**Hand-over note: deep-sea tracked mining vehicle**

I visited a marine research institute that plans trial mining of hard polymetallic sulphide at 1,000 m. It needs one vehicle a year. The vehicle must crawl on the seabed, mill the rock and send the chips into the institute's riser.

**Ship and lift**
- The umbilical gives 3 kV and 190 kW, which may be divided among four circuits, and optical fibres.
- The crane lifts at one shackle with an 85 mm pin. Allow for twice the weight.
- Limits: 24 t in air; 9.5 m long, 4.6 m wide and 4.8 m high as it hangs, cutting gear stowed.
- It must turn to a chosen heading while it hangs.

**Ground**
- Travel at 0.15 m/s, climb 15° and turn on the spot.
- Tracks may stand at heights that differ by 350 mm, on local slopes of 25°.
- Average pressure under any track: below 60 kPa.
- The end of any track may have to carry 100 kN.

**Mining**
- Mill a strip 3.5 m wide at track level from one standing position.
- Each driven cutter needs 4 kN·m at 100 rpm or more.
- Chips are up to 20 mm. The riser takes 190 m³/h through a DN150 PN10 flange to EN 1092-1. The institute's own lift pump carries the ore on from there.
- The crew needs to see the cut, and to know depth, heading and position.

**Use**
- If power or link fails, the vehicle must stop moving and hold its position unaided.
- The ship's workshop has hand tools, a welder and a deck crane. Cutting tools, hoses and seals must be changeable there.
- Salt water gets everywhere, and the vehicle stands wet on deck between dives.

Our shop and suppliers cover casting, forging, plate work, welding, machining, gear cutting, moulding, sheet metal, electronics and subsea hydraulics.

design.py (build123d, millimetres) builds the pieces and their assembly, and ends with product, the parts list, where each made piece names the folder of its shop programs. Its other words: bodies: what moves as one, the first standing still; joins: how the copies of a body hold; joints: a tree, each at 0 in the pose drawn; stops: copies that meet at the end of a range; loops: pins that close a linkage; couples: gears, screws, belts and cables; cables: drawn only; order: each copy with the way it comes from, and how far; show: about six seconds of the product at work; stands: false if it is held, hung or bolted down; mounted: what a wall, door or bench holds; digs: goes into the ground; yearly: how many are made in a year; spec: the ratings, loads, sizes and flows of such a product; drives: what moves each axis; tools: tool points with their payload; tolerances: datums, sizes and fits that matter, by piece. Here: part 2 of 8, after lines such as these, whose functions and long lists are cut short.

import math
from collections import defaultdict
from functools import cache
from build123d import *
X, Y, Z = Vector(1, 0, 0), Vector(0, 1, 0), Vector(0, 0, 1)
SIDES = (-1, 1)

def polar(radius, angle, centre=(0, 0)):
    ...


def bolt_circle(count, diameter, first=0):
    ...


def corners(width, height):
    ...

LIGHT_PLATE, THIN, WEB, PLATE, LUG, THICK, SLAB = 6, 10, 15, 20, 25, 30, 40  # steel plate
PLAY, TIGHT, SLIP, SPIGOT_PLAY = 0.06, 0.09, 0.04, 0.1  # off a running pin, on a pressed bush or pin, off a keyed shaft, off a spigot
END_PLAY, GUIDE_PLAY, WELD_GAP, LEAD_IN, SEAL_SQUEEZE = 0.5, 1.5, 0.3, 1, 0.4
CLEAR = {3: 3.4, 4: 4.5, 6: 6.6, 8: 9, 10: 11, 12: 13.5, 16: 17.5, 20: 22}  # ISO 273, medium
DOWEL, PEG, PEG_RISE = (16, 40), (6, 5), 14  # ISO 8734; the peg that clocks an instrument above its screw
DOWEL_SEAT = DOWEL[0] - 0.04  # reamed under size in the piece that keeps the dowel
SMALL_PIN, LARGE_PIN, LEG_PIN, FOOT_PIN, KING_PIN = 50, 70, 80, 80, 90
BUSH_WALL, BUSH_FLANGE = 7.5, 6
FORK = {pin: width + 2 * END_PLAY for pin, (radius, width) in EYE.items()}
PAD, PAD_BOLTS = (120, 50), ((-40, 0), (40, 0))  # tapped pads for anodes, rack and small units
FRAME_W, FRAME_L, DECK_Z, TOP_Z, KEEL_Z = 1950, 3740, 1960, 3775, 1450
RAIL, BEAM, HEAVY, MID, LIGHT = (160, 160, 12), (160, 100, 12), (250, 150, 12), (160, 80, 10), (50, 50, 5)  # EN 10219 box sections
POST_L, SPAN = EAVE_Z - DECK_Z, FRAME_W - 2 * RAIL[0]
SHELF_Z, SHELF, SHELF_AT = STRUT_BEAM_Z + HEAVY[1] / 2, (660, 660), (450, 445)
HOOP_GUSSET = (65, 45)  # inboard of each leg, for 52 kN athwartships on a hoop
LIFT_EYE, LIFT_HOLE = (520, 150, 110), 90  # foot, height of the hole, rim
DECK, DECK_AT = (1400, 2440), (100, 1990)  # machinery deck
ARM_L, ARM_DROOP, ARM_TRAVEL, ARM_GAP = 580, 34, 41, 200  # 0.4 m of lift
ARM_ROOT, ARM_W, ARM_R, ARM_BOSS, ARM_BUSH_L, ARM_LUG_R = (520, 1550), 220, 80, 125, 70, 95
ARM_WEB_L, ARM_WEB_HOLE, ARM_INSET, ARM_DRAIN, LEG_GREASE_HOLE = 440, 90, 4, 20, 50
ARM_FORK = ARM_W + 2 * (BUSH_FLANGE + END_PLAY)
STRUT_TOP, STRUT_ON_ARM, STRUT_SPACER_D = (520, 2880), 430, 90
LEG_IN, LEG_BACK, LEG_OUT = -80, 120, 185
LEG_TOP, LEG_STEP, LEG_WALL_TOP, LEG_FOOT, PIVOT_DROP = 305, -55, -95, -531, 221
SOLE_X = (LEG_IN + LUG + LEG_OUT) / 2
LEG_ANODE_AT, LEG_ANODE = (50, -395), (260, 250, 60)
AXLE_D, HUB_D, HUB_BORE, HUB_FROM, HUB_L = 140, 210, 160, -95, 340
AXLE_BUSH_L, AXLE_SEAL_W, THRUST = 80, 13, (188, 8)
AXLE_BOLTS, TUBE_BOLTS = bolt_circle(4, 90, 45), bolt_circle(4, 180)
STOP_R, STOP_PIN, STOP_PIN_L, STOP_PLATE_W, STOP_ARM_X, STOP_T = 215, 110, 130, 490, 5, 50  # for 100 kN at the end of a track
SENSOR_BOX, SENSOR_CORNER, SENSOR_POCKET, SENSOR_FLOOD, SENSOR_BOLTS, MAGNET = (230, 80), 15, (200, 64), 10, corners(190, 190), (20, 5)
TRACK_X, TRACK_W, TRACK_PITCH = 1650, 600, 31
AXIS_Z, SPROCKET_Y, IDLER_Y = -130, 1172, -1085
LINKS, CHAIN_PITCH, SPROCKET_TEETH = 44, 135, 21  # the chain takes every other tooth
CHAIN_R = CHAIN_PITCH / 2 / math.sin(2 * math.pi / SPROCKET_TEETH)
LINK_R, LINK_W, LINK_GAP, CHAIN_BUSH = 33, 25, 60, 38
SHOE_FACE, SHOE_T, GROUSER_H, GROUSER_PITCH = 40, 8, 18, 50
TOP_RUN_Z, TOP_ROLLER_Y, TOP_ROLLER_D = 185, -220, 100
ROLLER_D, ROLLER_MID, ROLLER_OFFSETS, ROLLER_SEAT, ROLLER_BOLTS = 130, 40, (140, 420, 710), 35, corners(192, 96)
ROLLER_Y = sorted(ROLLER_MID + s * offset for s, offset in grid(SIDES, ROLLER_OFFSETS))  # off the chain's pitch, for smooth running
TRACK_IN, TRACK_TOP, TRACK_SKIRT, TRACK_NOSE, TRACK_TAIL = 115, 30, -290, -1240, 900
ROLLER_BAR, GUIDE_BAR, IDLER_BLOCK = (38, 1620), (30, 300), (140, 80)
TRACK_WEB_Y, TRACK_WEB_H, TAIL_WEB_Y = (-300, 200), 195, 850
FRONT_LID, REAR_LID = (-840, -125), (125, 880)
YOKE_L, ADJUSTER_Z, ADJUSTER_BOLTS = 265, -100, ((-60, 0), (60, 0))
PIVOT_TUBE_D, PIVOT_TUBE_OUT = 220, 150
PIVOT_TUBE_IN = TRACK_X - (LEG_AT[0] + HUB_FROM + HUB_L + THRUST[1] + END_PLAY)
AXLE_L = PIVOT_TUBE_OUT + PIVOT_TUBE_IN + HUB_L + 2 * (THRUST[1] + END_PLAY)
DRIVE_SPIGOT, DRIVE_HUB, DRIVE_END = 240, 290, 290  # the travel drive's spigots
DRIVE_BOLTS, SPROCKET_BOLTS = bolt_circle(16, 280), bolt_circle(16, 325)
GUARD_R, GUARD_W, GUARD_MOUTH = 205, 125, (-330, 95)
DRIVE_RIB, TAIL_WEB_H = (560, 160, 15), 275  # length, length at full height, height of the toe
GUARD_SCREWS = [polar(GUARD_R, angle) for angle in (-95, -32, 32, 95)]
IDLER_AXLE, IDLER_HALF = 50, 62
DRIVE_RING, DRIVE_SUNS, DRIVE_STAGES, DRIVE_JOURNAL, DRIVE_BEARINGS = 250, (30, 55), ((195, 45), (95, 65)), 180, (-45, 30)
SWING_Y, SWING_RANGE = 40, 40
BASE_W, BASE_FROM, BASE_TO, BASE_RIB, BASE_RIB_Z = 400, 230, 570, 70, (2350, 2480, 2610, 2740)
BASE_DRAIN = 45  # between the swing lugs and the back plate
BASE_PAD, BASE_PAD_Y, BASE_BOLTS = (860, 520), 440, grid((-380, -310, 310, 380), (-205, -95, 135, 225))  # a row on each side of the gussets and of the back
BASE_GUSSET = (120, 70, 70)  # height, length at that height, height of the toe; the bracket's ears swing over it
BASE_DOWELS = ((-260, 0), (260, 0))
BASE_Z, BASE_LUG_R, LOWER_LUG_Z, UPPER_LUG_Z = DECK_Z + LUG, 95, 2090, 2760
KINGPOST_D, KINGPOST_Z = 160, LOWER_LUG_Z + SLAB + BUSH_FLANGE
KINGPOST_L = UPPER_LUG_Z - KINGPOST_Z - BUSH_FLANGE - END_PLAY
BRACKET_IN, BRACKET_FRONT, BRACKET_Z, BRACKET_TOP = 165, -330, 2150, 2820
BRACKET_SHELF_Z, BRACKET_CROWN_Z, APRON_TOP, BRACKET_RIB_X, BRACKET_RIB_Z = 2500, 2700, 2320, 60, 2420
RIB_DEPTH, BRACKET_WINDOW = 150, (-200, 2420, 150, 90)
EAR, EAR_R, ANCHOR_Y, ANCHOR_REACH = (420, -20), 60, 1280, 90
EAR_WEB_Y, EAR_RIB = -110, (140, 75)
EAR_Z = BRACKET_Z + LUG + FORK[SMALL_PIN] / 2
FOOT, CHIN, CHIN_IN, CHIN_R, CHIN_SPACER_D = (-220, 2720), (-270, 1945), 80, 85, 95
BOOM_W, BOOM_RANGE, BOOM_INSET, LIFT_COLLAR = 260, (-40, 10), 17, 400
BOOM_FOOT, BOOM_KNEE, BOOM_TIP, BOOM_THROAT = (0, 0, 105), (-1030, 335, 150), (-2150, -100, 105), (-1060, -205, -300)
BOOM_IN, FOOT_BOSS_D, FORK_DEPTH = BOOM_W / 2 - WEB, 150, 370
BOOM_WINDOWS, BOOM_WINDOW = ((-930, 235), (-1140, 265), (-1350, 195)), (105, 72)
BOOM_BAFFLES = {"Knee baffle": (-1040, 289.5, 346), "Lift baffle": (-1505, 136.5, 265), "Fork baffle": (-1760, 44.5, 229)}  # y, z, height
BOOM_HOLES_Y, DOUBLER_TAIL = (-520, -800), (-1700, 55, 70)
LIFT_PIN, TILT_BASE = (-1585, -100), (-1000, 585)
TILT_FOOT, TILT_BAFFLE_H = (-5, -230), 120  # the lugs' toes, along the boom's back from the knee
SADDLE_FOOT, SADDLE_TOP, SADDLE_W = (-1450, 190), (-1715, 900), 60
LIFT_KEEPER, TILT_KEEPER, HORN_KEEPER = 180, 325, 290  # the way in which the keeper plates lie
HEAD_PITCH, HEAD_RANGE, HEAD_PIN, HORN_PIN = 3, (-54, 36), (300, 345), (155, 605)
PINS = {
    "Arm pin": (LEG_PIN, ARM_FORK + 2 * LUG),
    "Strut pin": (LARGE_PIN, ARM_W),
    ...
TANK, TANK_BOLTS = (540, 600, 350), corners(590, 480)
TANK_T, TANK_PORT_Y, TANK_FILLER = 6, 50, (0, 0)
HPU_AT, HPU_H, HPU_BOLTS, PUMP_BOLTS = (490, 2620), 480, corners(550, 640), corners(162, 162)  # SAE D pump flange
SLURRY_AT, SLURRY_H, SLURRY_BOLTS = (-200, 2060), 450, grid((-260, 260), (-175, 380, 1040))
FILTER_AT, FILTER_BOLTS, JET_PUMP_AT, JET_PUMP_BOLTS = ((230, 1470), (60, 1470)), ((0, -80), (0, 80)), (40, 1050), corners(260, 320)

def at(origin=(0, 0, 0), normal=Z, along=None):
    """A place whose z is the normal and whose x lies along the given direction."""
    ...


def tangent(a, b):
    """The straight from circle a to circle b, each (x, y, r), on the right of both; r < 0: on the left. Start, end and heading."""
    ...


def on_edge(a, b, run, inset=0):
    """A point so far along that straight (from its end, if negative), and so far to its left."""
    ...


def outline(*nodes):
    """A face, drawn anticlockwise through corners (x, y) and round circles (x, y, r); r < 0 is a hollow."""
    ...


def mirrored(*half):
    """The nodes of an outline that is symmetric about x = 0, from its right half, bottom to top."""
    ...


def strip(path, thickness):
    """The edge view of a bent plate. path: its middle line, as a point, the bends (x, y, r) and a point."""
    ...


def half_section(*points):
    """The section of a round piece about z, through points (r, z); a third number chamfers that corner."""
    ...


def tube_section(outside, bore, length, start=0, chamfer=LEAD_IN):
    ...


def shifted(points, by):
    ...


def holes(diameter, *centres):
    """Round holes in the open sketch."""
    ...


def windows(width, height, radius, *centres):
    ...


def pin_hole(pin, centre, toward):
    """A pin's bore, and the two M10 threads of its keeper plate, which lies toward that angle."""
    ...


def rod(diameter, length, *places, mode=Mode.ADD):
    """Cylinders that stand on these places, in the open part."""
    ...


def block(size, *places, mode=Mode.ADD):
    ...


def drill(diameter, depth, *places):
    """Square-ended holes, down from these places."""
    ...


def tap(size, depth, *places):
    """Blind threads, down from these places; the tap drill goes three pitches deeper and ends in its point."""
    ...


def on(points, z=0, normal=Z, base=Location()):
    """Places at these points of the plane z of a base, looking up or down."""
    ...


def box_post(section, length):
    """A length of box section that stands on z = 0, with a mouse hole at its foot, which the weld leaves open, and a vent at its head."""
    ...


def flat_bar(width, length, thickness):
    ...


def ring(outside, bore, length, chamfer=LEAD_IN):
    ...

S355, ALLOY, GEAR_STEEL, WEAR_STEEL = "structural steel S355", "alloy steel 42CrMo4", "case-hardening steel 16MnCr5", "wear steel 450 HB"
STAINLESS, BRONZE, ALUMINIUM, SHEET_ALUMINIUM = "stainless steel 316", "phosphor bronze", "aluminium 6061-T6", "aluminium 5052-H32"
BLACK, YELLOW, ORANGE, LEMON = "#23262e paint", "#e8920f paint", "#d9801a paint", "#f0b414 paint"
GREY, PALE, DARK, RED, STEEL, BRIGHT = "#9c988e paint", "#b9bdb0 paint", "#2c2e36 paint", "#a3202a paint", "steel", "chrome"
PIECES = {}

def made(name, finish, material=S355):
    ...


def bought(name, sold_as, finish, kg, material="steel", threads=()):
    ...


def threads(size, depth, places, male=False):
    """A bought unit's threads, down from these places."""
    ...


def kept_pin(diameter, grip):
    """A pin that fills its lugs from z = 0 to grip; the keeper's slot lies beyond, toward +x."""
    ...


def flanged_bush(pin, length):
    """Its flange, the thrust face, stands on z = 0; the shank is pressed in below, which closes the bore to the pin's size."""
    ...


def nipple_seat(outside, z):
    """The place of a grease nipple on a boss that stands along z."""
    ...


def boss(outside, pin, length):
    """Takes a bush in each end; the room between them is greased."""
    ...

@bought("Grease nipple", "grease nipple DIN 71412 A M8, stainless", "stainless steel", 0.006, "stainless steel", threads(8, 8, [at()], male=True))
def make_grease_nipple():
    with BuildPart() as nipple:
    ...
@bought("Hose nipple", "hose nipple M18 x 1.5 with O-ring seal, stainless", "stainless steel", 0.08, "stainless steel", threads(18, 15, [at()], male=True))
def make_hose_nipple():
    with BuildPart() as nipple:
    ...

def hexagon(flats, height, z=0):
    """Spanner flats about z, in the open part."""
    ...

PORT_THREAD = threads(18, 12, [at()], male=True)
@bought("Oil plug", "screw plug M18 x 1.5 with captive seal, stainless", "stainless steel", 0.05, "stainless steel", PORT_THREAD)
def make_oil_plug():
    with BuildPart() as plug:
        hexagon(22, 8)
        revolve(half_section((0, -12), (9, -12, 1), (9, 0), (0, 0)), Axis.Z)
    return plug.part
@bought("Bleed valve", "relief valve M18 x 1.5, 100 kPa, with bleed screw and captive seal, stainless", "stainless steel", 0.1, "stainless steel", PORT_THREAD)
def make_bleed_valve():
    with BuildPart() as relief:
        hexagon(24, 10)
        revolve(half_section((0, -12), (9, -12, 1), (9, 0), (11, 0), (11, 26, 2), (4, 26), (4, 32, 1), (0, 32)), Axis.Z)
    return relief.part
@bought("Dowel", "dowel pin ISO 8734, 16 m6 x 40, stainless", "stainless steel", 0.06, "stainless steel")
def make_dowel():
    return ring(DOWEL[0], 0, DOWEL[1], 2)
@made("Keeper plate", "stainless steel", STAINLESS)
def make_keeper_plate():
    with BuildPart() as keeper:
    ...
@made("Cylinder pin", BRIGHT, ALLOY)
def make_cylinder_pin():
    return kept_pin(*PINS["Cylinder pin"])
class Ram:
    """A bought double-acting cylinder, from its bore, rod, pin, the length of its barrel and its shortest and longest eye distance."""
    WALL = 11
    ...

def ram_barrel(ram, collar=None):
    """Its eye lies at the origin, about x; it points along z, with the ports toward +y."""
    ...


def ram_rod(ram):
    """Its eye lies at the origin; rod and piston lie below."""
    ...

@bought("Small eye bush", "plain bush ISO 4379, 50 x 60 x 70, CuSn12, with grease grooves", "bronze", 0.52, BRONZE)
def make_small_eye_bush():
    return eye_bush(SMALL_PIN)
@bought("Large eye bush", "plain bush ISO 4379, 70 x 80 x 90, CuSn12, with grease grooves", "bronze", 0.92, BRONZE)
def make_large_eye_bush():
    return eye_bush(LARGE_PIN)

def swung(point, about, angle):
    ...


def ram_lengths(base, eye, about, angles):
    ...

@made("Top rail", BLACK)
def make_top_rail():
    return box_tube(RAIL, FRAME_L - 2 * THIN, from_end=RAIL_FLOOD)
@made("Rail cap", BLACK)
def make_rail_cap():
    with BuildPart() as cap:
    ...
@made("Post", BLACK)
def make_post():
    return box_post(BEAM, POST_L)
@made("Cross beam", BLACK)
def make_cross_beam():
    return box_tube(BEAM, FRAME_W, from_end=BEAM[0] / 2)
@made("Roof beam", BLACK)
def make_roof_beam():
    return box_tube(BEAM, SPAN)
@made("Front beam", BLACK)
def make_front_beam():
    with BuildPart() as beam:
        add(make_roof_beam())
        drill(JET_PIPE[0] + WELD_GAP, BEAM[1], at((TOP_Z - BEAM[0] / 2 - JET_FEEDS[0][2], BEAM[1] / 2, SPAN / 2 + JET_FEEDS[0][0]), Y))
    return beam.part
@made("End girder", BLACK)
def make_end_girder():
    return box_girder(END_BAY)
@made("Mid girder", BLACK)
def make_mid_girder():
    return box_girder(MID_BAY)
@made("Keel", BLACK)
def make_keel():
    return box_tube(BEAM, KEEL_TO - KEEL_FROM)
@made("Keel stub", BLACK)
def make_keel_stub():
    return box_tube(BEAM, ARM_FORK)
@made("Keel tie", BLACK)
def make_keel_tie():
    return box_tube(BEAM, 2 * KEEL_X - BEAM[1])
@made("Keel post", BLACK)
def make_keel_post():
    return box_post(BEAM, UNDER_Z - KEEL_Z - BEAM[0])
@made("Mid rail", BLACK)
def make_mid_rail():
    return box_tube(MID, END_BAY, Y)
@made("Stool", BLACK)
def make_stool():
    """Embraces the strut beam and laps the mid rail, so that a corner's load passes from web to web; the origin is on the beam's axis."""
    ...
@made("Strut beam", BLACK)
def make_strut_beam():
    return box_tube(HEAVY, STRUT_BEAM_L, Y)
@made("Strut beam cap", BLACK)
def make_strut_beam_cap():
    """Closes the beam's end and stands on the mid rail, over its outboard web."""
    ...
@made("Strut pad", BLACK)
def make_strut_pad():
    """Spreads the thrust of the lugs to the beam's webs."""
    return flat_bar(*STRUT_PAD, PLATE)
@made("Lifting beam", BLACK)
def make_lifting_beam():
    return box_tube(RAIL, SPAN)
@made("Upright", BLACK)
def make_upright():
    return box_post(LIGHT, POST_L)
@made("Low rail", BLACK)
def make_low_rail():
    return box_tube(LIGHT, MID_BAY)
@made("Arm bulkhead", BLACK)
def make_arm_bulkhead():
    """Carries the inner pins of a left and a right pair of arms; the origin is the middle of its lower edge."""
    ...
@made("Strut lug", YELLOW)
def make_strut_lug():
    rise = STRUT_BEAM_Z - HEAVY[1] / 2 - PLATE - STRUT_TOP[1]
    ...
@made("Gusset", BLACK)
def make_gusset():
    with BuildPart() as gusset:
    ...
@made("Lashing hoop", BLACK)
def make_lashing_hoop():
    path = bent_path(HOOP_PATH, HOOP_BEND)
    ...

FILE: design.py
@made("Hoop gusset", BLACK)
def make_hoop_gusset():
    foot, high = HOOP_GUSSET
    with BuildPart() as gusset:
        with BuildSketch():
            add(outline((0, 0), (foot, 0), (foot, 12), (12, high), (0, high)))
        extrude(amount=PLATE)
    return gusset.part


@made("Lifting eye", BLACK)
def make_lifting_eye():
    """One plate from rail to rail, between the two lifting beams; it carries twice the vehicle's weight."""
    foot, height, rim = LIFT_EYE
    with BuildPart() as eye:
        with BuildSketch():
            add(outline(*mirrored((SPAN / 2, -RAIL[1]), (SPAN / 2, 0), (foot / 2, 60, -60), (0, height, rim))))
            holes(LIFT_HOLE, (0, height))
        extrude(amount=SLAB)
    return eye.part


@made("Mounting pad", BLACK)
def make_mounting_pad():
    with BuildPart() as pad:
        with BuildSketch():
            RectangleRounded(*PAD, 8)
            holes(12, *PAD_BOLTS)
        extrude(amount=PLATE)
    return pad.part


@made("Base pad", BLACK)
def make_base_pad():
    with BuildPart() as pad:
        with BuildSketch():
            RectangleRounded(*BASE_PAD, 20)
            windows(380, 300, 40, (0, 0))
            holes(20, *BASE_BOLTS)
            holes(DOWEL_SEAT, *BASE_DOWELS)
        extrude(amount=LUG)
    return pad.part


@made("Machinery deck", BLACK)
def make_machinery_deck():
    back = (-DECK_AT[0], -DECK_AT[1])
    with BuildPart() as deck:
        with BuildSketch():
            RectangleRounded(*DECK, 30)
            windows(260, 420, 60, *shifted([(HPU_AT[0], 1870), (HPU_AT[0], 2650), (SLURRY_AT[0], 2700)], back))
            holes(20, *shifted(shifted(HPU_BOLTS, HPU_AT) + shifted(SLURRY_BOLTS, SLURRY_AT), back))
            holes(12, *shifted([point for place in FILTER_AT for point in shifted(FILTER_BOLTS, place)] + shifted(JET_PUMP_BOLTS, JET_PUMP_AT), back))
        extrude(amount=LUG)
    return deck.part


MACHINE_Z = DECK_Z + LUG


@made("Shelf", BLACK)
def make_shelf():
    with BuildPart() as shelf:
        with BuildSketch():
            RectangleRounded(*SHELF, 20)
            holes(12, *TANK_BOLTS)
            windows(490, 130, 30, (0, TANK_PORT_Y))
        extrude(amount=PLATE)
    return shelf.part


@made("Anchor post", BLACK)
def make_anchor_post():
    return box_post(BEAM, EAR_Z + 110 - MACHINE_Z)


@made("Anchor lug", BLACK)
def make_anchor_lug():
    with BuildPart() as lug:
        with BuildSketch():
            add(outline((0, 0, 55), (BEAM[0] / 2 - 24, ANCHOR_REACH), (24 - BEAM[0] / 2, ANCHOR_REACH)))
            pin_hole(SMALL_PIN, (0, 0), 90)
        extrude(amount=LUG)
    return lug.part


@bought("Anode", "aluminium alloy hull anode 5 kg, bolt-on", "aluminium", 5, "aluminium")
def make_anode():
    with BuildPart() as anode:
        with BuildSketch():
            RectangleRounded(340, 110, 20)
        extrude(amount=50, taper=8)
        drill(CLEAR[12], 50, *on(PAD_BOLTS, 50))
        drill(36, 36, *on(PAD_BOLTS, 50))
    return anode.part


# ---------------------------------------------------------------- suspension
UPPER_ROOT = (ARM_ROOT[0], ARM_ROOT[1] + ARM_GAP)
STRUT_EYE = polar(STRUT_ON_ARM, -ARM_DROOP, UPPER_ROOT)  # the strut bears on the upper arm, so the lower is closed from end to end
STRUT = Ram(125, 70, LARGE_PIN, 1030, ram_lengths(STRUT_TOP, STRUT_EYE, UPPER_ROOT, (0, ARM_TRAVEL)), (150, 240, 330))
STRUT.name += ", and a pressure sensor in each chamber, on the same RS-485 plug"  # they tell the load on the track
ARM_IN = ARM_W / 2 - PLATE
ARM_COVER_L = ARM_L - 2 * math.ceil(math.sqrt((ARM_BOSS / 2) ** 2 - (ARM_R - ARM_INSET - PLATE) ** 2))


def arm_plate(with_strut):
    with BuildPart() as plate:
        with BuildSketch():
            add(outline((0, 0, ARM_R), (ARM_L, 0, ARM_R)))
            holes(ARM_BOSS + WELD_GAP, (0, 0), (ARM_L, 0))
            if with_strut:
                pin_hole(LARGE_PIN, (STRUT_ON_ARM, 0), 180)
        extrude(amount=PLATE)
    return plate.part


@made("Lower arm plate", BLACK)
def make_lower_arm_plate():
    return arm_plate(False)


@made("Upper arm plate", BLACK)
def make_upper_arm_plate():
    return arm_plate(True)


@made("Arm boss", BLACK)
def make_arm_boss():
    return boss(ARM_BOSS, LEG_PIN, ARM_W)


@made("Upper arm web", BLACK)
def make_upper_arm_web():
    with BuildPart() as web:
        with BuildSketch():
            Rectangle(ARM_WEB_L, 2 * ARM_IN)
            holes(ARM_WEB_HOLE, (0, 0))
        extrude(amount=THIN)
    return web.part


@made("Lower arm cover", BLACK)
def make_lower_arm_cover():
    """One above and one below, welded to both bosses, close the arm to a box against the 100 kN m of a track that lies on its stop."""
    with BuildPart() as cover:
        with BuildSketch():
            Rectangle(ARM_COVER_L, 2 * ARM_IN)
            holes(ARM_DRAIN, *((s * ARM_COVER_L / 2, 0) for s in SIDES))
        extrude(amount=PLATE)
    return cover.part


@made("Arm bush", "bronze", BRONZE)
def make_arm_bush():
    return flanged_bush(LEG_PIN, ARM_BUSH_L)


@made("Arm pin", BRIGHT, ALLOY)
def make_arm_pin():
    return kept_pin(*PINS["Arm pin"])


@made("Strut pin", BRIGHT, ALLOY)
def make_strut_pin():
    return kept_pin(*PINS["Strut pin"])


@made("Strut top pin", BRIGHT, ALLOY)
def make_strut_top_pin():
    return kept_pin(*PINS["Strut top pin"])


@made("Strut spacer", "bronze", BRONZE)
def make_strut_spacer():
    return ring(STRUT_SPACER_D, LARGE_PIN, ARM_IN - FORK[LARGE_PIN] / 2)


@bought("Strut barrel", STRUT.name, YELLOW, 78, threads=threads(8, 12, STRUT.nipples[:1]))
def make_strut_barrel():
    return ram_barrel(STRUT)


@bought("Strut rod", STRUT.name, BRIGHT, 18, threads=threads(8, 12, STRUT.nipples[1:]))
def make_strut_rod():
    return ram_rod(STRUT)


@made("Leg cheek", BLACK)
def make_leg_cheek():
    with BuildPart() as cheek:
        with BuildSketch():
            add(outline((LEG_IN, LEG_FOOT), (LEG_OUT, LEG_FOOT), (LEG_OUT, LEG_STEP), (LEG_BACK + 20, LEG_STEP + 20, -20),
                        (LEG_BACK - 20, LEG_TOP - 20, 20), (LEG_IN + 40, LEG_TOP - 40, 40)))
            for z in (0, ARM_GAP):
                pin_hole(LEG_PIN, (0, z), 0)
            holes(12, *shifted(PAD_BOLTS, LEG_ANODE_AT))
        extrude(amount=LUG)
    return cheek.part


@made("Leg back", BLACK)
def make_leg_back():
    """The origin is level with the lower arm's pin; its boss is greased through the hole."""
    with BuildPart() as back:
        with BuildSketch():
            add(outline(*mirrored((ARM_FORK / 2, LEG_WALL_TOP), (ARM_FORK / 2, LEG_TOP - 30))))
            holes(LEG_GREASE_HOLE, (0, 0))
        extrude(amount=PLATE)
    return back.part


@made("Leg sole", BLACK)
def make_leg_sole():
    with BuildPart() as sole:
        with BuildSketch():
            Rectangle(LEG_OUT - LEG_IN - LUG, ARM_FORK)
            holes(60, (0, 0))
        extrude(amount=PLATE)
    return sole.part


@made("Leg wall", BLACK)
def make_leg_wall():
    """The inboard wall; the origin is on the track pivot."""
    low, high = LEG_FOOT + PIVOT_DROP, LEG_WALL_TOP + PIVOT_DROP
    with BuildPart() as wall:
        with BuildSketch():
            add(outline(*mirrored((ARM_FORK / 2, low), (ARM_FORK / 2, high))))
            holes(HUB_D - 20 + WELD_GAP, (0, 0))
            holes(10, *SENSOR_BOLTS)
        extrude(amount=LUG)
    return wall.part


@made("Stop plate", BLACK)
def make_stop_plate():
    """The outboard wall; the ends of its slot stop the track's pitch."""
    low, high, half = LEG_FOOT + PIVOT_DROP, LEG_STEP + PIVOT_DROP, STOP_PLATE_W / 2
    slot = STOP_PIN + 4
    sweep_angle = TRACK_PITCH - math.degrees((slot - STOP_PIN) / 2 / STOP_R) + 0.01
    arc = Edge.make_circle(STOP_R, start_angle=270 - sweep_angle, end_angle=270 + sweep_angle)
    with BuildPart() as plate:
        with BuildSketch():
            add(outline(*mirrored((half - 110, low + 110, 110), (ARM_FORK / 2, high - 60, 60))))
            holes(HUB_D + WELD_GAP, (0, 0))
            SlotArc(arc, slot, mode=Mode.SUBTRACT)
        extrude(amount=STOP_T)
    return plate.part


HUB_NIPPLE = nipple_seat(HUB_D, SOLE_X - HUB_FROM)  # reached through the sole


@made("Leg hub", BLACK)
def make_leg_hub():
    step = LEG_IN + LUG - HUB_FROM
    with BuildPart() as hub:
        revolve(half_section((HUB_BORE / 2, 0, LEAD_IN), (HUB_D / 2 - 10, 0, LEAD_IN), (HUB_D / 2 - 10, step), (HUB_D / 2, step, LEAD_IN),
                             (HUB_D / 2, HUB_L, LEAD_IN), (HUB_BORE / 2, HUB_L, LEAD_IN)), Axis.Z)
        drill(8, HUB_D / 2, HUB_NIPPLE)
    return hub.part


@made("Axle bush", "bronze", BRONZE)
def make_axle_bush():
    return ring(HUB_BORE + TIGHT, AXLE_D + TIGHT, AXLE_BUSH_L)


@bought("Axle seal", "radial lip seal 140 x 160 x 13, NBR, stainless spring", "black rubber", 0.1, "rubber NBR")
def make_axle_seal():
    inside, outside = AXLE_D / 2, HUB_BORE / 2
    with BuildPart() as seal:
        revolve(half_section((inside + 2, 0), (outside + SEAL_SQUEEZE, 0), (outside + SEAL_SQUEEZE, AXLE_SEAL_W), (outside - 2.5, AXLE_SEAL_W), (outside - 2.5, 3),
                             (inside + 4, 3), (inside + 3, 10), (inside - PLAY / 2, 9), (inside - PLAY / 2, 7)), Axis.Z)
    return seal.part


@made("Thrust washer", "bronze", BRONZE)
def make_thrust_washer():
    return ring(THRUST[0], AXLE_D + 0.5, THRUST[1], 0.5)


@made("Pivot axle", BRIGHT, ALLOY)
def make_pivot_axle():
    with BuildPart() as axle:
        revolve(tube_section(AXLE_D - PLAY, 0, AXLE_L, chamfer=2), Axis.Z)
        tap(16, 32, *on(AXLE_BOLTS, AXLE_L), *on(AXLE_BOLTS, 0, -Z))
    return axle.part


@made("Axle cap", "stainless steel", STAINLESS)
def make_axle_cap():
    with BuildPart() as cap:
        revolve(tube_section(THRUST[0], 0, PLATE), Axis.Z)
        drill(CLEAR[16], PLATE, *on(AXLE_BOLTS, PLATE))
    return cap.part


@bought("Sensor magnet", "MAGNET 20x5", "black plastic", 0.012)
def make_sensor_magnet():
    """Epoxy-coated against the sea."""
    with BuildPart() as magnet:
        rod(*MAGNET, (0, 0))
    return magnet.part


@made("Sensor cover", "#4a4c50 paint", ALUMINIUM)
def make_sensor_cover():
    side, high = SENSOR_BOX
    with BuildPart() as cover:
        with BuildSketch():
            RectangleRounded(side, side, SENSOR_CORNER)
            holes(CLEAR[10], *SENSOR_BOLTS)
            holes(24, (0, 0))
        extrude(amount=high)
        rod(*SENSOR_POCKET, (0, 0), mode=Mode.SUBTRACT)
        drill(SENSOR_FLOOD, side / 2, *(at((0, s * side / 2, SENSOR_POCKET[1] / 2 + s * SENSOR_FLOOD), s * Y) for s in SIDES))  # it floods from below and vents on top
    return cover.part


@bought("Angle sensor", "subsea absolute Hall angle sensor, M24 x 1.5 nose, 24 V", "stainless steel", 0.9, "stainless steel", threads(24, 16, [at()], male=True))
def make_angle_sensor():
    with BuildPart() as sensor:
        revolve(half_section((0, -28), (10, -28), (10, -16), (12, -16), (12, 0), (50, 0), (50, 22, 3), (20, 22), (20, 30, 2), (0, 30)), Axis.Z)
    return sensor.part


@bought("Leg anode", "aluminium alloy slab anode 10 kg, bolt-on", "#8d8a80 paint", 10, "aluminium")
def make_leg_anode():
    with BuildPart() as anode:
        with BuildSketch():
            RectangleRounded(*LEG_ANODE[:2], 12)
        extrude(amount=LEG_ANODE[2], taper=3)
        drill(CLEAR[12], LEG_ANODE[2], *on(PAD_BOLTS, LEG_ANODE[2]))
        drill(36, LEG_ANODE[2] - 14, *on(PAD_BOLTS, LEG_ANODE[2]))
    return anode.part


# ---------------------------------------------------------------- tracks
TRACK_OUT = TRACK_IN + PLATE
TRACK_FRONT = [(170, TRACK_TOP), (0, 0, 150), (-170, TRACK_TOP), (TRACK_NOSE + 110, TRACK_TOP), (TRACK_NOSE + 30, AXIS_Z + 60, 30),
               (TRACK_NOSE + 30, AXIS_Z - 60, 30), (TRACK_NOSE + 110, TRACK_SKIRT)]
SPROCKET_AT = (SPROCKET_Y, AXIS_Z)


@made("Track outer plate", ORANGE)
def make_track_outer_plate():
    with BuildPart() as plate:
        with BuildSketch():
            add(outline(*TRACK_FRONT, (TRACK_TAIL - 60, TRACK_SKIRT), (TRACK_TAIL, TRACK_SKIRT + 60), (TRACK_TAIL, TRACK_TOP)))
            holes(PIVOT_TUBE_D + WELD_GAP, (0, 0))
            windows(150, 80, 30, (-700, ADJUSTER_Z))  # to the adjuster's grease valve
        extrude(amount=PLATE)
    return plate.part


@made("Track drive plate", ORANGE)
def make_track_drive_plate():
    with BuildPart() as plate:
        with BuildSketch():
            add(outline(*TRACK_FRONT, (SPROCKET_Y - 400, TRACK_SKIRT), (*SPROCKET_AT, GUARD_R + 18), (SPROCKET_Y - 400, TRACK_TOP)))
            holes(PIVOT_TUBE_D + WELD_GAP, (0, 0))
            holes(DRIVE_SPIGOT, SPROCKET_AT)
            holes(CLEAR[16], *shifted(DRIVE_BOLTS, SPROCKET_AT))
        extrude(amount=PLATE)
    return plate.part


@made("Track web", ORANGE)
def make_track_web():
    middle = ADJUSTER_Z - (TRACK_TOP - WEB - TRACK_WEB_H / 2)
    with BuildPart() as web:
        with BuildSketch():
            Rectangle(2 * TRACK_IN, TRACK_WEB_H)
            holes(50, (0, middle))
            holes(CLEAR[16], *shifted(ADJUSTER_BOLTS, (0, middle)))
        extrude(amount=PLATE)
    return web.part


@made("Track tail web", ORANGE)
def make_track_tail_web():
    """Closes the track's box over its whole depth, behind both ends of the motor guard."""
    return flat_bar(2 * TRACK_IN, TAIL_WEB_H, PLATE)


@made("Track front lid", ORANGE)
def make_track_front_lid():
    with BuildPart() as lid:
        with BuildSketch():
            add(outline(*mirrored((TRACK_IN, FRONT_LID[0]), (TRACK_IN, FRONT_LID[1]))))
            holes(12, *shifted(ROLLER_BOLTS, (0, TOP_ROLLER_Y)))
        extrude(amount=WEB)
    return lid.part


@made("Track rear lid", ORANGE)
def make_track_rear_lid():
    return flat_bar(2 * TRACK_IN, REAR_LID[1] - REAR_LID[0], WEB)


@made("Roller bar", ORANGE)
def make_roller_bar():
    with BuildPart() as bar:
        with BuildSketch():
            Rectangle(*ROLLER_BAR)
            holes(12, *((0, y - ROLLER_MID + along) for y in ROLLER_Y for across, along in ROLLER_BOLTS[:2]))
        extrude(amount=PLATE)
    return bar.part


@made("Idler guide", ORANGE)
def make_idler_guide():
    return flat_bar(*GUIDE_BAR, PLATE)


@made("Pivot tube", ORANGE)
def make_pivot_tube():
    length = PIVOT_TUBE_IN + PIVOT_TUBE_OUT
    with BuildPart() as tube:
        revolve(tube_section(PIVOT_TUBE_D, AXLE_D, length), Axis.Z)
        tap(16, 32, *on(TUBE_BOLTS, length))
    return tube.part


@made("Axle end plate", ORANGE)
def make_axle_end_plate():
    with BuildPart() as plate:
        with BuildSketch():
            Circle(PIVOT_TUBE_D / 2 + 5)
            holes(CLEAR[16], *AXLE_BOLTS, *TUBE_BOLTS)
        extrude(amount=PLATE)
    return plate.part


@made("Stop arm", DARK)
def make_stop_arm():
    with BuildPart() as arm:
        with BuildSketch():
            add(outline((0, 0, PIVOT_TUBE_D / 2 + STOP_T), (0, -STOP_R, STOP_PIN / 2 + STOP_T)))
            holes(PIVOT_TUBE_D + WELD_GAP, (0, 0))
            holes(STOP_PIN + WELD_GAP, (0, -STOP_R))
        extrude(amount=STOP_T)
    return arm.part


@made("Stop pin", DARK)
def make_stop_pin():
    return ring(STOP_PIN, 0, STOP_PIN_L, 2)


GUARD_PATH = [(GUARD_MOUTH[0], -GUARD_MOUTH[1]), (0, 0, GUARD_R), GUARD_MOUTH]
GUARD_END = on_edge((*GUARD_PATH[0], 0), GUARD_PATH[1], 0, -WEB / 2)[0]


@made("Motor guard", ORANGE)
def make_motor_guard():
    with BuildPart() as guard:
        extrude(strip(GUARD_PATH, WEB), GUARD_W, Z)
        tap(8, 16, *on(GUARD_SCREWS, GUARD_W))
    return guard.part


@made("Drive rib", ORANGE)
def make_drive_rib():
    """Runs on from an end of the motor guard, and leads the moment of the chain's pull into the track's box."""
    long, full, toe = DRIVE_RIB
    with BuildPart() as rib:
        with BuildSketch():
            add(outline((0, 0), (long, 0), (long, toe), (full, GUARD_W), (0, GUARD_W)))
        extrude(amount=PLATE)
    return rib.part


@made("Motor cover", "#c9985a paint")
def make_motor_cover():
    with BuildPart() as cover:
        with BuildSketch():
            add(outline((GUARD_MOUTH[0] + 30, 20 - GUARD_MOUTH[1], 40), (0, 0, GUARD_R + 14), (GUARD_MOUTH[0] + 30, GUARD_MOUTH[1] - 20, 40)))
            holes(CLEAR[8], *GUARD_SCREWS)
        extrude(amount=6)
    return cover.part


@made("Sprocket", "#5a4030 paint", WEAR_STEEL)
def make_sprocket():
    step = 360 / SPROCKET_TEETH
    teeth = [node for k in range(SPROCKET_TEETH) for node in ((*polar(CHAIN_R, k * step), -CHAIN_BUSH / 2 - 0.1), (*polar(CHAIN_R + 9, (k + 0.5) * step), 7))]
    with BuildPart() as sprocket:
        with BuildSketch():
            add(outline(*teeth))
            holes(DRIVE_HUB, (0, 0))
            holes(CLEAR[16], *SPROCKET_BOLTS)
        extrude(amount=SLAB)
    return sprocket.part

def chain_pins():
    """The chain's pins (y, z), anticlockwise from the back of the sprocket."""
    crest = [(TOP_ROLLER_Y + s * 1.1 * CHAIN_PITCH, TOP_RUN_Z, 0) for s in (1, -1)]
    wheels = [(*SPROCKET_AT, CHAIN_R), *crest, (IDLER_Y, AXIS_Z, CHAIN_R), (*SPROCKET_AT, CHAIN_R)]
    per_degree = CHAIN_PITCH / (720 / SPROCKET_TEETH)
    legs, heading = [], 90
    for a, b in zip(wheels, wheels[1:] + [None]):
        start, end, after = tangent(a, b) if b else (None, None, 90)
        if a[2]:
            legs.append(((after - heading) % 360 * per_degree, lambda run, a=a, h=heading: polar(CHAIN_R, h - 90 + run / per_degree, a)))
        if b:
            legs.append((math.dist(start, end), lambda run, p=start, h=after: polar(run, h, p)))
        heading = after
    pins, step = [], sum(length for length, place in legs) / LINKS
    for k in range(LINKS):
        run = k * step
        for length, place in legs:
            if 0 <= run < length:
                pins.append(place(run))
            run -= length
    return pins


@bought("Track chain", "sealed track chain, pitch 135, 44 links, with 600 mm triple-grouser shoes", "#4b5148 paint", 610)
def make_track_chain():
    """Drawn in the track's side view, about z = 0."""
    pins = chain_pins()
    links = [Location(((a[0] + b[0]) / 2, (a[1] + b[1]) / 2, 0), math.degrees(math.atan2(b[1] - a[1], b[0] - a[0]))) for a, b in zip(pins, pins[1:] + pins[:1])]
    half, sole = CHAIN_PITCH / 2 - 2, -SHOE_FACE - SHOE_T
    grousers = [point for k in (-1, 0, 1) for point in shifted([(-8, sole), (-4, sole - GROUSER_H), (4, sole - GROUSER_H), (8, sole)], (k * GROUSER_PITCH, 0))]
    shoe = outline((-half, -SHOE_FACE), (-half, sole), *grousers, (half, sole), (half + 2, -SHOE_FACE + 2), (half + 24, -SHOE_FACE + 9),
                   (half + 22, -SHOE_FACE + 14), (half - 6, -SHOE_FACE + 5), (half - 10, -SHOE_FACE))
    with BuildSketch() as rail:
        with Locations(*links):
            add(outline((-CHAIN_PITCH / 2 + 2, 0, LINK_R), (-40, -SHOE_FACE - 2), (40, -SHOE_FACE - 2), (CHAIN_PITCH / 2 - 2, 0, LINK_R)))
        with Locations(*links):
            RectangleRounded(44, 30, 8, mode=Mode.SUBTRACT)
    with BuildPart() as chain:
        with BuildSketch():
            with Locations(*links):
                add(shoe)
        extrude(amount=TRACK_W / 2, both=True)
        with BuildSketch(Plane.XY.offset(LINK_GAP / 2), Plane.XY.offset(-LINK_GAP / 2 - LINK_W)):
            add(rail.sketch)
        extrude(amount=LINK_W)
        rod(CHAIN_BUSH, LINK_GAP + 2 * LINK_W + 8, *on(pins, -LINK_GAP / 2 - LINK_W - 4))
        block((18, 18, 10), *(link * at((a, sole + 1, b), -Y) for link in links for a, b in corners(GROUSER_PITCH, LINK_GAP + LINK_W)))
    return chain.part


PIECES["Track chain"]["inside"] = "#8a4a1c paint"
BALANCED = "oil-filled, with a compensating diaphragm in its axle"
ROLLER, TOP_ROLLER = f"subsea track roller, double flange, 130 mm, {BALANCED}", f"subsea carrier roller 100 mm, {BALANCED}"
IDLER = f"subsea front idler 372 mm with slide blocks and yoke, {BALANCED}"
DIAPHRAGM = (18, 70)  # the bore through which the sea presses on it
ROLLER_AXLE, RAIL_OUT = 40, LINK_GAP / 2 + LINK_W


def roller_mount(seat):
    """A roller's axle, along x, with the two collars whose seats lie so far above it."""
    across, along = ROLLER_BOLTS[-1]
    with BuildPart() as mount:
        rod(ROLLER_AXLE - PLAY, 2 * across, at((-across, 0, 0), X))
        with BuildSketch(Plane.YZ.offset(across), Plane.YZ.offset(-across)):
            add(outline((0, 0, 30), (30, seat - 25), (along + 17, seat - 25), (along + 17, seat), (-along - 17, seat), (-along - 17, seat - 25), (-30, seat - 25)))
        extrude(amount=17, both=True)
        drill(CLEAR[12], 25, *on(ROLLER_BOLTS, seat))
        drill(*DIAPHRAGM, at((across + 17, 0, 0), X))
    return mount.part


def roller_shell(tread):
    half, flange, end = tread / 2, tread / 2 + 12, ROLLER_BOLTS[-1][0] - 17 - END_PLAY
    rim = [(34, end), (34, RAIL_OUT + 17), (flange, RAIL_OUT + 17, 2), (flange, RAIL_OUT + 5), (half, RAIL_OUT + 1), (half, 24), (half - 10, 16)]
    with BuildPart() as shell:
        revolve(half_section((ROLLER_AXLE / 2, end), *rim, *((r, -z, *c) for r, z, *c in reversed(rim)), (ROLLER_AXLE / 2, -end)), Axis.Z)
    return shell.part


@bought("Roller axle", ROLLER, DARK, 5)
def make_roller_axle():
    return roller_mount(ROLLER_SEAT)


@bought("Roller", ROLLER, ORANGE, 13)
def make_roller():
    return roller_shell(ROLLER_D)


TOP_ROLLER_Z = TOP_RUN_Z - LINK_R - TOP_ROLLER_D / 2


@bought("Top roller axle", TOP_ROLLER, ORANGE, 6)
def make_top_roller_axle():
    return roller_mount(TOP_ROLLER_Z - TRACK_TOP)


@bought("Top roller", TOP_ROLLER, ORANGE, 8)
def make_top_roller():
    return roller_shell(TOP_ROLLER_D)


YOKE_THREADS = [at((x, YOKE_L, ADJUSTER_Z - AXIS_Z), Y) for x, z in ADJUSTER_BOLTS]


@bought("Idler yoke", IDLER, DARK, 24, threads=threads(16, 30, YOKE_THREADS))
def make_idler_yoke():
    wide, (long, high) = TRACK_IN - 1, IDLER_BLOCK
    with BuildPart() as yoke:
        block((wide - IDLER_HALF, long, high), *((s * (wide + IDLER_HALF) / 2, 0, -high / 2) for s in SIDES))
        block((20, YOKE_L - long / 2, high - 20), *((s * (IDLER_HALF + 10), (YOKE_L + long / 2) / 2, 10 - high / 2) for s in SIDES))
        block((2 * IDLER_HALF + 40, 40, high + 20), (0, YOKE_L - 20, 10 - high / 2))
        rod(IDLER_AXLE - PLAY, 2 * wide - 20, at((10 - wide, 0, 0), X))
        drill(16, 32, *YOKE_THREADS)
        drill(*DIAPHRAGM, at((wide, 0, 0), X))
    return yoke.part


@bought("Idler", IDLER, ORANGE, 52)
def make_idler():
    tread, end = CHAIN_R * math.cos(2 * math.pi / SPROCKET_TEETH) - LINK_R - 0.05, IDLER_HALF - END_PLAY
    rim = [(50, end, 2), (55, 12), (tread - 28, 12), (tread - 20, RAIL_OUT), (tread, RAIL_OUT, 2), (tread, 27), (tread + 19, 22)]
    with BuildPart() as wheel:
        revolve(half_section((IDLER_AXLE / 2, end), *rim, *((r, -z, *c) for r, z, *c in reversed(rim)), (IDLER_AXLE / 2, -end)), Axis.Z)
    return wheel.part


ADJUSTER_L = TRACK_WEB_Y[0] - IDLER_Y - YOKE_L


@bought("Track adjuster", "track adjuster: grease cylinder with recoil spring, preloaded to 120 kN", DARK, 50, threads=threads(16, 22, on(ADJUSTER_BOLTS, ADJUSTER_L)))
def make_track_adjuster():
    """The preload is more than the 105 kN with which a stalled drive pulls the idler back in reverse."""
    seat, wire, coil, coils = 150, 36, 120, 7
    pitch, guide = (ADJUSTER_L - 22 - seat - wire + 4) / (coils - 1), (coil - wire) / 2 + 2
    with BuildPart() as adjuster:
        with BuildSketch():
            RectangleRounded(160, 70, 15)
            holes(CLEAR[16], *ADJUSTER_BOLTS)
        extrude(amount=15)
        revolve(half_section((0, 15), (26, 15), (26, 70), (40, 70), (40, seat - 15), ((coil + wire) / 2, seat - 15), ((coil + wire) / 2, seat), (guide, seat), (guide, 330),
                             (18, 330), (18, ADJUSTER_L - 22), (0, ADJUSTER_L - 22)), Axis.Z)
        with BuildSketch(Plane.XZ):
            with Locations(*((coil / 2, seat + wire / 2 - 2 + k * pitch) for k in range(coils))):
                Circle(wire / 2)
        revolve(axis=Axis.Z)
        rod(2 * guide, ADJUSTER_L - 22 - 330, (0, 0, 330))
        with BuildSketch(Plane.XY.offset(ADJUSTER_L - 22)):
            RectangleRounded(160, coil + wire, 30)
        extrude(amount=22)
        drill(16, 24, *on(ADJUSTER_BOLTS, ADJUSTER_L))
    return adjuster.part


# The travel drive lies along z, outboard, about the middle of the track. Its gears are drawn at their pitch circles
TRAVEL_DRIVE = "subsea travel drive: axial piston motor 80 cm3 with wet disc brake and speed pickup, two-stage planetary gearbox 50:1 with a port to its oil room"
DRIVE_FLANGE, HUB_FLANGE = -TRACK_IN, -SLAB / 2
DRIVE_PORTS = [Vector(-95, across, -190) for across in (-35, 35)] + [Vector(-95, 0, z) for z in (-222, -162)]  # two lines, pickup, case drain
GEAR_ROOM_PORT = at((75, 0, -200), X)


def planets(stage):
    """Three planets between a stage's sun and the ring."""
    (z, width), sun = DRIVE_STAGES[stage], DRIVE_SUNS[stage]
    places = bolt_circle(3, (DRIVE_RING + sun) / 2)
    rod((DRIVE_RING - sun) / 2 - 1, width, *on(places, z))
    rod(36, width + 20, *on(places, z - 15))


@bought("Drive spindle", TRAVEL_DRIVE, DARK, 48, threads=threads(16, 25, on(DRIVE_BOLTS, DRIVE_FLANGE, -Z)))
def make_drive_spindle():
    spigot, journal = (DRIVE_SPIGOT - SPIGOT_PLAY) / 2, DRIVE_JOURNAL / 2
    with BuildPart() as spindle:
        revolve(half_section((75, -TRACK_OUT), (spigot, -TRACK_OUT, 1), (spigot, DRIVE_FLANGE), (160, DRIVE_FLANGE), (160, DRIVE_FLANGE + 25, 2),
                             (105, DRIVE_FLANGE + 25), (105, DRIVE_BEARINGS[0]), (journal, DRIVE_BEARINGS[0]), (journal, 63), (105, 63), (105, 88),
                             (32, 88), (32, 40), (75, 40)), Axis.Z)
        planets(1)
        drill(16, 25, *on(DRIVE_BOLTS, DRIVE_FLANGE, -Z))
    return spindle.part


@bought("Travel motor", TRAVEL_DRIVE, DARK, 34, threads=threads(18, 16, [GEAR_ROOM_PORT]))
def make_travel_motor():
    with BuildPart() as case:
        revolve(half_section((0, -150), (100, -150), (100, -TRACK_OUT), (75, -TRACK_OUT), (75, 40), (14, 40), (14, 20), (64, 20), (64, -40),
                             (56, -40), (56, -128), (0, -128)), Axis.Z)
        block((150, 140, 90), (0, 0, -240))  # counterbalance and brake-release valves
        for port, size in zip(DRIVE_PORTS, (40, 40, 20, 20)):
            rod(size, 22, at(port, X))
        drill(18, 18, GEAR_ROOM_PORT)
    return case.part


@bought("Gear compensator", "screw-in diaphragm oil compensator 0.25 L, 34 to 69 kPa, M18 x 1.5", "#8a8078 paint", 0.6, "aluminium", PORT_THREAD)
def make_gear_compensator():
    with BuildPart() as can:
        revolve(half_section((0, -12), (9, -12, 1), (9, 0), (42, 0, 3), (42, 75, 6), (0, 75)), Axis.Z)
        hexagon(24, 10, 75)
        drill(8, 15, (0, 0, 85))  # open to the sea
    return can.part


@bought("Travel motor rotor", TRAVEL_DRIVE, STEEL, 11)
def make_travel_motor_rotor():
    z, width = DRIVE_STAGES[0]
    shaft, sun = 14 - PLAY / 2, DRIVE_SUNS[0] / 2
    with BuildPart() as rotor:
        revolve(half_section((0, -127.5), (52, -127.5), (52, -35), (62, -35), (62, -10), (30, -10), (30, 19.5), (shaft, 19.5), (shaft, z),
                             (sun, z), (sun, z + width), (0, z + width)), Axis.Z)
        drill(18, 70, *on(bolt_circle(9, 72), -127.5, -Z))  # piston bores
    return rotor.part


@bought("Planet carrier", TRAVEL_DRIVE, STEEL, 16)
def make_planet_carrier():
    (first, width), (second, _), sun = DRIVE_STAGES[0], DRIVE_STAGES[1], DRIVE_SUNS[1] / 2
    with BuildPart() as carrier:
        revolve(half_section((14, 88.5), (sun + 8, 88.5), (sun + 8, second - 2), (sun, second - 2), (sun, first - 22), (105, first - 22), (105, first - 4),
                             (14, first - 4)), Axis.Z)
        planets(0)
    return carrier.part


@bought("Drive hub", TRAVEL_DRIVE, "#dba424 paint", 62, threads=threads(16, 25, on(SPROCKET_BOLTS, HUB_FLANGE)))
def make_drive_hub():
    outside, inside = (DRIVE_HUB - SPIGOT_PLAY) / 2, DRIVE_RING / 2
    with BuildPart() as hub:
        revolve(half_section((inside, -86), (outside, -86, 3), (outside, HUB_FLANGE - 25), (180, HUB_FLANGE - 25, 2), (180, HUB_FLANGE), (outside, HUB_FLANGE),
                             (outside, 150), (outside - 3, 153), (outside - 3, DRIVE_END - 24), (outside - 1, DRIVE_END - 22), (outside - 1, DRIVE_END, 4),
                             (0, DRIVE_END), (0, DRIVE_END - 22), (inside, DRIVE_END - 22), (inside, DRIVE_BEARINGS[1]), (inside - 10, DRIVE_BEARINGS[1]),
                             (inside - 10, DRIVE_BEARINGS[0] + 33), (inside, DRIVE_BEARINGS[0] + 33)), Axis.Z)
        drill(16, 25, *on(SPROCKET_BOLTS, HUB_FLANGE))
        drill(15, 5, *on(bolt_circle(12, DRIVE_HUB - 30), DRIVE_END))  # the cover's sunk screws
        drill(28, 4, *on(bolt_circle(2, 160), DRIVE_END))  # oil plugs
    return hub.part


@bought("Drive bearing", TRAVEL_DRIVE, STEEL, 4.5)
def make_drive_bearing():
    return ring(DRIVE_RING - PLAY, DRIVE_JOURNAL, 33, 2)


@bought("Drive face seal", TRAVEL_DRIVE, "black rubber", 1.2)
def make_drive_face_seal():
    return ring(DRIVE_RING - PLAY, 210, 30, 4)


# ---------------------------------------------------------------- boom base, swing bracket and boom
SWING_RAM = Ram(100, 56, SMALL_PIN, 830, ram_lengths((EAR[0], ANCHOR_Y), EAR, (0, 0), (-SWING_RANGE, SWING_RANGE)))
LIFT_RAM = Ram(125, 80, LARGE_PIN, 1060, ram_lengths((CHIN[0] - FOOT[0], CHIN[1] - FOOT[1]), LIFT_PIN, (0, 0), [-a for a in BOOM_RANGE]), greased_from=-1)
HORN_EYE = swung((BOOM_TIP[0] + HORN_PIN[0] - HEAD_PIN[0], BOOM_TIP[1] + HORN_PIN[1] - HEAD_PIN[1]), BOOM_TIP, -HEAD_PITCH)
TILT_RAM = Ram(110, 50, SMALL_PIN, 1000, ram_lengths(TILT_BASE, HORN_EYE, BOOM_TIP, HEAD_RANGE))
BASE_FLOOR, BASE_IN, BASE_TOE = BASE_Z + LUG, BASE_W / 2 - PLATE, BASE_PAD[0] / 2 - WEB


@made("Base plate", YELLOW)
def make_base_plate():
    with BuildPart() as plate:
        with BuildSketch():
            RectangleRounded(*BASE_PAD, 20)
            holes(120, (0, 0))
            holes(CLEAR[20], *BASE_BOLTS)
            holes(DOWEL[0], *BASE_DOWELS)
        extrude(amount=LUG)
    return plate.part


@made("Base side", YELLOW)
def make_base_side():
    high = UPPER_LUG_Z - BASE_FLOOR
    with BuildPart() as side:
        with BuildSketch():
            add(outline((BASE_FROM, 0), (BASE_TO, 0), (BASE_TO, high), (BASE_FROM, high)))
            windows(90, 80, 20, (BASE_FROM + 75, high - 85))
        extrude(amount=PLATE)
    return side.part


@made("Base front", YELLOW)
def make_base_front():
    return flat_bar(2 * BASE_IN, UPPER_LUG_Z - LOWER_LUG_Z - SLAB, PLATE)


@made("Base back", YELLOW)
def make_base_back():
    """Its foot runs out between the rear bolts, over the frame's girders."""
    half, top, (high, _, toe) = BASE_W / 2 + BASE_RIB, (UPPER_LUG_Z + SLAB - BASE_FLOOR) / 2, BASE_GUSSET
    with BuildPart() as back:
        with BuildSketch():
            add(outline(*mirrored((BASE_TOE, -top), (BASE_TOE, toe - top), (half + SLAB, high + SLAB - top, -SLAB), (half, top))))
            windows(160, 300, 60, (0, 0))
        extrude(amount=PLATE)
    return back.part


@made("Base gusset", YELLOW)
def make_base_gusset():
    """Leads the boom's moment from the front of a side wall to the bolts over the frame's girder."""
    (high, full, toe), long = BASE_GUSSET, BASE_TOE - BASE_W / 2
    with BuildPart() as gusset:
        with BuildSketch():
            add(outline((0, 0), (long, 0), (long, toe), (full, high), (0, high)))
        extrude(amount=SLAB)
    return gusset.part


@made("Base rib", YELLOW)
def make_base_rib():
    long = BASE_TO - BASE_FROM - 130
    with BuildPart() as rib:
        with BuildSketch():
            add(outline((0, 0), (0, -long), (15, -long), (BASE_RIB - 5, -60), (BASE_RIB - 5, 0)))
        extrude(amount=WEB)
    return rib.part


def base_lug(half):
    with BuildPart() as lug:
        with BuildSketch():
            add(outline(*mirrored((0, 0, BASE_LUG_R), (BASE_LUG_R + 50, BASE_FROM - 50, -50), (half, BASE_FROM + 8), (half, BASE_TO - BASE_DRAIN))))
            pin_hole(KING_PIN, (0, 0), 90)
            holes(120, (0, BASE_TO - BASE_DRAIN - 150))
        extrude(amount=SLAB)
    return lug.part


@made("Lower swing lug", YELLOW)
def make_lower_swing_lug():
    return base_lug(BASE_IN)


@made("Upper swing lug", YELLOW)
def make_upper_swing_lug():
    return base_lug(BASE_W / 2 + 15)


@made("Kingpin", BRIGHT, ALLOY)
def make_kingpin():
    return kept_pin(*PINS["Kingpin"])


@made("Kingpost", YELLOW)
def make_kingpost():
    return boss(KINGPOST_D, KING_PIN, KINGPOST_L)


@made("Swing bush", "bronze", BRONZE)
def make_swing_bush():
    return flanged_bush(KING_PIN, 90)


BRACKET_OUT, BRACKET_FLOOR = BRACKET_IN + LUG, BRACKET_Z + LUG


@made("Bracket floor", YELLOW)
def make_bracket_floor():
    with BuildPart() as floor:
        with BuildSketch():
            add(outline(*mirrored((BRACKET_OUT - 5, BRACKET_FRONT + 10, 20), (BRACKET_OUT + 75, -190, -60), (*EAR, EAR_R), (150, 90, -60), (0, 0, KINGPOST_D / 2 + 30))))
            holes(KINGPOST_D + WELD_GAP, (0, 0))
            for s, inboard in zip(SIDES, (0, 180)):
                pin_hole(SMALL_PIN, (s * EAR[0], EAR[1]), inboard)
        extrude(amount=LUG)
    return floor.part


@made("Bracket ear", YELLOW)
def make_bracket_ear():
    with BuildPart() as ear:
        with BuildSketch():
            add(outline((BRACKET_OUT, -190), (*EAR, EAR_R), (BRACKET_OUT, 10)))
            pin_hole(SMALL_PIN, EAR, 180)
        extrude(amount=LUG)
    return ear.part


@made("Ear web", YELLOW)
def make_ear_web():
    return flat_bar(EAR_RIB[0], FORK[SMALL_PIN], PLATE)


@made("Ear rib", YELLOW)
def make_ear_rib():
    with BuildPart() as rib:
        with BuildSketch():
            add(outline((0, 0), (0, -EAR_RIB[1]), (EAR_RIB[0], -12), (EAR_RIB[0], 0)))
        extrude(amount=WEB)
    return rib.part


@made("Bracket side", YELLOW)
def make_bracket_side():
    """The origin is on the swing axis, at the top of the bracket's floor."""
    foot, top = (FOOT[0], FOOT[1] - BRACKET_FLOOR), BRACKET_TOP - BRACKET_FLOOR
    with BuildPart() as side:
        with BuildSketch():
            add(outline((BRACKET_FRONT, 0), (15, 0), (-5, top - 45, 20), (BRACKET_FRONT + 50, top - 50, 50)))
            pin_hole(FOOT_PIN, foot, 0)
            with Locations((BRACKET_WINDOW[0], BRACKET_WINDOW[1] - BRACKET_FLOOR)):
                SlotOverall(*BRACKET_WINDOW[2:], rotation=90, mode=Mode.SUBTRACT)
        extrude(amount=LUG)
    return side.part


def bracket_diaphragm(front):
    with BuildPart() as plate:
        with BuildSketch():
            add(outline(*mirrored((BRACKET_IN, front), (BRACKET_IN, 10), (0, 0, KINGPOST_D / 2 + 25))))
            holes(KINGPOST_D + WELD_GAP, (0, 0))
        extrude(amount=PLATE)
    return plate.part


@made("Bracket shelf", YELLOW)
def make_bracket_shelf():
    return bracket_diaphragm(BRACKET_FRONT)


@made("Bracket crown", YELLOW)
def make_bracket_crown():
    return bracket_diaphragm(-KINGPOST_D / 2 - 22)


@made("Bracket apron", YELLOW)
def make_bracket_apron():
    return flat_bar(2 * BRACKET_IN, APRON_TOP - BRACKET_FLOOR, PLATE)


@made("Bracket rib", YELLOW)
def make_bracket_rib():
    high, apron = BRACKET_SHELF_Z - BRACKET_FLOOR, APRON_TOP - BRACKET_FLOOR + 1
    with BuildPart() as rib:
        with BuildSketch():
            add(outline((PLATE, 0), (RIB_DEPTH, 0), (RIB_DEPTH, high), (0, high), (0, apron), (PLATE, apron)))
        extrude(amount=PLATE)
    return rib.part


@made("Bracket web", YELLOW)
def make_bracket_web():
    return flat_bar(2 * BRACKET_IN, BRACKET_SHELF_Z - BRACKET_FLOOR, WEB)


@made("Bracket stiffener", YELLOW)
def make_bracket_stiffener():
    return flat_bar(BRACKET_IN - BRACKET_RIB_X - PLATE / 2, 70, WEB)


@made("Chin lug", YELLOW)
def make_chin_lug():
    rise = BRACKET_Z - CHIN[1]
    with BuildPart() as lug:
        with BuildSketch():
            add(outline((10, -25, CHIN_R), (135, rise), (BRACKET_FRONT - CHIN[0], rise)))
            pin_hole(LARGE_PIN, (0, 0), 70)
        extrude(amount=LUG)
    return lug.part


@made("Chin pin", BRIGHT, ALLOY)
def make_chin_pin():
    return kept_pin(*PINS["Chin pin"])


@made("Chin spacer", "bronze", BRONZE)
def make_chin_spacer():
    return ring(CHIN_SPACER_D, LARGE_PIN, CHIN_IN - FORK[LARGE_PIN] / 2)


@made("Foot pin", BRIGHT, ALLOY)
def make_foot_pin():
    return kept_pin(*PINS["Foot pin"])


FOOT_BOSS_L = 2 * (BRACKET_IN - BUSH_FLANGE - END_PLAY)


@made("Foot boss", YELLOW)
def make_foot_boss():
    return boss(FOOT_BOSS_D, FOOT_PIN, FOOT_BOSS_L)


@made("Foot bush", "bronze", BRONZE)
def make_foot_bush():
    return flanged_bush(FOOT_PIN, 80)

@made("Boom side", YELLOW)
def make_boom_side():
    with BuildPart() as side:
        with BuildSketch():
            add(outline(BOOM_FOOT, BOOM_KNEE, BOOM_TIP, BOOM_THROAT))
            holes(FOOT_BOSS_D + WELD_GAP, (0, 0))
            pin_hole(LARGE_PIN, BOOM_TIP[:2], 0)
            with Locations(*BOOM_WINDOWS):
                SlotOverall(*BOOM_WINDOW, rotation=90, mode=Mode.SUBTRACT)
        extrude(amount=WEB)
    return side.part


BOOM_TOP_PATH = [on_edge(BOOM_FOOT, BOOM_KNEE, 20, BOOM_INSET), (*BOOM_KNEE[:2], BOOM_KNEE[2] - BOOM_INSET), on_edge(BOOM_KNEE, BOOM_TIP, -FORK_DEPTH, BOOM_INSET)]
BOOM_BOTTOM_PATH = [on_edge(BOOM_TIP, BOOM_THROAT, FORK_DEPTH, BOOM_INSET), (*BOOM_THROAT[:2], BOOM_THROAT[2] - BOOM_INSET), on_edge(BOOM_THROAT, BOOM_FOOT, -20, BOOM_INSET)]


@made("Boom top", YELLOW)
def make_boom_top():
    with BuildPart() as top:
        extrude(strip(BOOM_TOP_PATH, THIN), 2 * BOOM_IN, Z)
    return top.part


@made("Boom bottom", YELLOW)
def make_boom_bottom():
    heading = tangent(BOOM_THROAT, BOOM_FOOT)[2]
    down = (*polar(1, heading - 90), 0)
    with BuildPart() as bottom:
        extrude(strip(BOOM_BOTTOM_PATH, THIN), 2 * BOOM_IN, Z)
        drill(100, 2 * BOOM_INSET, *(at((*on_edge(BOOM_THROAT, BOOM_FOOT, y), BOOM_IN), down) for y in BOOM_HOLES_Y))  # hand and flood holes
    return bottom.part


def boom_baffle(name):
    with BuildPart() as baffle:
        with BuildSketch():
            Rectangle(2 * BOOM_IN, BOOM_BAFFLES[name][2])
            holes(120, (0, 0))
        extrude(amount=THIN)
    return baffle.part


@made("Knee baffle", YELLOW)
def make_knee_baffle():
    return boom_baffle("Knee baffle")


@made("Lift baffle", YELLOW)
def make_lift_baffle():
    return boom_baffle("Lift baffle")


@made("Fork baffle", YELLOW)
def make_fork_baffle():
    return boom_baffle("Fork baffle")


@made("Tilt baffle", YELLOW)
def make_tilt_baffle():
    """One under each toe of the tilt lugs leads their load into the boom's sides."""
    return flat_bar(2 * BOOM_IN, TILT_BAFFLE_H, LUG)


@made("Fork doubler", YELLOW)
def make_fork_doubler():
    """Runs back past the fork baffle, and takes the side load of the cut."""
    with BuildPart() as doubler:
        with BuildSketch():
            add(outline((*BOOM_TIP[:2], BOOM_TIP[2] - 15), DOUBLER_TAIL))
            pin_hole(LARGE_PIN, BOOM_TIP[:2], 0)
        extrude(amount=PLATE)
    return doubler.part


@made("Head pin", BRIGHT, ALLOY)
def make_head_pin():
    return kept_pin(*PINS["Head pin"])


@made("Lift lug", YELLOW)
def make_lift_lug():
    skin = BOOM_INSET - THIN / 2
    with BuildPart() as lug:
        with BuildSketch():
            add(outline((*LIFT_PIN, 65), on_edge(BOOM_TIP, BOOM_THROAT, 650, skin), on_edge(BOOM_TIP, BOOM_THROAT, 390, skin)))
            pin_hole(LARGE_PIN, LIFT_PIN, LIFT_KEEPER)
        extrude(amount=LUG)
    return lug.part


@made("Lift pin", BRIGHT, ALLOY)
def make_lift_pin():
    return kept_pin(*PINS["Lift pin"])


@made("Tilt lug", YELLOW)
def make_tilt_lug():
    skin = BOOM_INSET - THIN / 2
    with BuildPart() as lug:
        with BuildSketch():
            add(outline((*TILT_BASE, 55), (BOOM_KNEE[0] - 5, BOOM_KNEE[1] + BOOM_KNEE[2] + 20), *(on_edge(BOOM_FOOT, BOOM_KNEE, run, skin) for run in TILT_FOOT)))
            pin_hole(SMALL_PIN, TILT_BASE, TILT_KEEPER)
        extrude(amount=LUG)
    return lug.part


SADDLE_L = math.dist(SADDLE_FOOT, SADDLE_TOP)
